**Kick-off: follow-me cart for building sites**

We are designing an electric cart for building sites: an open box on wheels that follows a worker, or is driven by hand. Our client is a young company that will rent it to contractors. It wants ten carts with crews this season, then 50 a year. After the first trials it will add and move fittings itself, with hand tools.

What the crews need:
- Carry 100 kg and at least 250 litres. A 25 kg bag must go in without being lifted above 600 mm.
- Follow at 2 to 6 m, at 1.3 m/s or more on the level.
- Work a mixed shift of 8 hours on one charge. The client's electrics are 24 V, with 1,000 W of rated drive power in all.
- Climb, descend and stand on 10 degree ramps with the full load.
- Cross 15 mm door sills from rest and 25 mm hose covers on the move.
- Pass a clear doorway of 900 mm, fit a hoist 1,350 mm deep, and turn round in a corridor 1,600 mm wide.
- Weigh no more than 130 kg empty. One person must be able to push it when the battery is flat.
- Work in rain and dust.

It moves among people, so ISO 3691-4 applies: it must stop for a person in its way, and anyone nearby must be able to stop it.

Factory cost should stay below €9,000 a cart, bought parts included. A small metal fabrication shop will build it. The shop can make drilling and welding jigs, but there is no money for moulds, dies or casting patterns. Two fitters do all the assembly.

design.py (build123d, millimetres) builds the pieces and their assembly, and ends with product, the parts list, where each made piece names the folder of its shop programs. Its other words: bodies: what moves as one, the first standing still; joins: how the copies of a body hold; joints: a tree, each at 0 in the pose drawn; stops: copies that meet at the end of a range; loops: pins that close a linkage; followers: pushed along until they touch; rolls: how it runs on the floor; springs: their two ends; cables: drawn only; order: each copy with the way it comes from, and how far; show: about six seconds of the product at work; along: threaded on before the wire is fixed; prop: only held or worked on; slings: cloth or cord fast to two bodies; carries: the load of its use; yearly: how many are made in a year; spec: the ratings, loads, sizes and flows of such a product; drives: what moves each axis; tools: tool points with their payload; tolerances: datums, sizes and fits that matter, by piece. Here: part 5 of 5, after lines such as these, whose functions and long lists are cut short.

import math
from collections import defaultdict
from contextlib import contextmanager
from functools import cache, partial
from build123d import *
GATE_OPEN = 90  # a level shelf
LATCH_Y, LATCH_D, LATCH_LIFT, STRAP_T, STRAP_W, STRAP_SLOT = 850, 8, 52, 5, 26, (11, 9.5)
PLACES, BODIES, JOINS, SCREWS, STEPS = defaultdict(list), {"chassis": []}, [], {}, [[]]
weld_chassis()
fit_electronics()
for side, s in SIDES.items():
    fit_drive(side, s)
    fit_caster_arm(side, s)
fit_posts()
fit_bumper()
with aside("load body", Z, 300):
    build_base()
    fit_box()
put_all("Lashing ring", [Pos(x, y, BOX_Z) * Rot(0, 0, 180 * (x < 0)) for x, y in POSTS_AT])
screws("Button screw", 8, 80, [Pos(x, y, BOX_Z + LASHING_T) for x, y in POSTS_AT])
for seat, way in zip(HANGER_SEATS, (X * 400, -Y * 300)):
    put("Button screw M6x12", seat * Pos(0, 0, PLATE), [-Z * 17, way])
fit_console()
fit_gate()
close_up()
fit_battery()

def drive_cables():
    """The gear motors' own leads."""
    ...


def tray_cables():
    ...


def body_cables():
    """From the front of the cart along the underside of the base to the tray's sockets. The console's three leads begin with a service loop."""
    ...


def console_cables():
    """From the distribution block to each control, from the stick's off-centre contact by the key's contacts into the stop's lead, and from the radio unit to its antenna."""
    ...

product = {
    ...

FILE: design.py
    # Supply: the battery gives 25.6 V, 60 A and 100 A peak, by its two-pole plug and the 100 A fuse to the 60 A isolator on the service panel.
    # The fuse block's minus bar is linked to the controller's minus terminal.
    # Charging, 5 A: capped socket, 7 A breaker, fuse block. The charger's plug joins the third contact to minus, which blocks the safety relay.
    # Drive rail, 24 V, 52 A rated and 92 A for seconds: isolator, two contactors in series, motor controller, on 10 mm2; each channel feeds one
    # motor on 4 mm2. The controller precharges from the control rail, with 1 A at most, before the contactors close.
    # Control rail, 24 V 3 A: 4 A breaker, vehicle board, whose MOSFET the key turns on. It feeds safety relay, scanner, tilt sensor, converter, the controller's
    # key input and, through a resettable fuse, the tower's lamps and the two USB chargers. The horn button sounds the tower's buzzer directly.
    # Logic rail, 5 V 0.1 A, from the board's converter: processor and, through a resettable fuse, the joystick. The joystick gives two opposed
    # signals an axis; a broken core is pulled to 0 V, and signals that do not add up to 5 V stop the cart.
    # Computer rail, 12 V 1 A, from the converter: follow computer, which feeds and reads the radio unit, reads the scanner's points
    # and the relay's limits, and slows the cart before a limit or a field trips. Without the handset's signal it stops the cart and drops the follow command.
    # Each gear motor's 8-core lead: brake to the board, encoder to the controller (which feeds it) and the safety relay, release switch to the relay.
    # Safety relay, in: both channels of each stop button, of the scanner and of the tilt sensor, on leads of their own; the edge; the release switches;
    # the encoders; the contactors' mirror contacts; on the console stop's lead, the key's start and hand contacts and the stick's off-centre contact.
    # Out: both coils (0.13 A each), the brake rail, and six cores of the scanner's lead that choose its field.
    # After a stop button or the edge it closes again when the key is turned to start, and the processor, which reads the brake rail, drops the
    # follow command and waits for a centred stick. After a scanner stop it closes by itself, 2 s after the field is clear.
    # Stopping: 0.2 s until the brakes bite; then the rear tyres skid, at worst with 100 kg 150 behind the front wall, which also dips the nose.
    # The scan plane, 132 above the floor, meets a lying person; the edge only backs it up.
    # The relay takes the speed limit and the field (ahead of the console, 0.9 m wide) from the nose's dip:
    #   to 2 degrees: 1.46 m/s, 0.7 m/s2 at worst, stops in 1.8 m, field 2 m; up to 1.3 m/s it stops in 1.5 m, field 1.7 m;
    #   to 5 degrees: 0.6 m/s, 0.24 m/s2 at worst, stops in 0.9 m, field 1.1 m;
    #   beyond: 0.3 m/s; down 10 degrees it stops in 0.2 m empty or lashed, and in 0.65 m with the load in the middle of the floor, field 0.8 m.
    # Slower, it takes the field of the slower row, and 0.15 m at 0.1 m/s, with which it creeps off a ramp's foot. On routes with ramps a rocker sets
    # 0.8 m/s as the top speed, from which it stops in 1 m even past a crest. It trips above 0.3 m/s backward, where no field is watched.
    # Turns: the relay trips if the wheels differ by more than 0.25 m/s (0.42 rad/s). From 0.05 m/s of difference the field bends into the turn and
    # reaches 0.3 m beyond that side, back to 100 behind the front corner; the corner swings 0.1 m until it stands, and the side behind at under 0.3 m/s.
    # Key at hand: the field is muted, so that the driver can stand at the stick. The cart then only backs away or turns on the spot: the processor passes
    # on no forward command, and the relay trips if the mean of the two wheels runs forward. It closes only while the stick is held off centre, and trips
    # above 0.3 m/s, or if the wheels differ by more than 0.18 m/s, which holds the console's corner to 0.3 m/s in a turn on the spot. Stop buttons and
    # edge stay live; with the edge pressed the relay allows only backing away.
    # Forward by hand, the cart goes with the key at follow, by the handset's remote control and with the field live.
    # Brake rail, 24 V 1 A, from the safety relay: one MOSFET on the board for each brake (0.5 A); without it the springs hold, until the levers lift them.
    # The harness has 17 cores of 0.14 mm2, none with more than 0.8 A. Inside tray and console the leads end at their sockets, without plugs
    "cables": drive_cables() + tray_cables() + body_cables() + console_cables(),
    "order": STEPS[0],
    "show": [
        {"move": {"roll": 900}, "seconds": 1.6},
        {"move": {"left latch": LATCH_LIFT, "right latch": LATCH_LIFT}, "seconds": 0.5},
        {"move": {"tailgate": GATE_OPEN, "prop": GATE_OPEN}, "seconds": 1},
        {"move": {"tailgate": 0, "prop": 0}, "seconds": 1},
        {"move": {"joystick.tilt": -12, "left latch": 0, "right latch": 0}, "seconds": 0.5},
        {"move": {"roll": 750, "left swivel": 180, "right swivel": -180}, "seconds": 0.8},
        {"move": {"roll": 300, "joystick.tilt": 0}, "seconds": 0.9},
    ],
    "spec": {"grams": 100000, "volts": 24, "watts": 1000, "run_hours": 8},
}
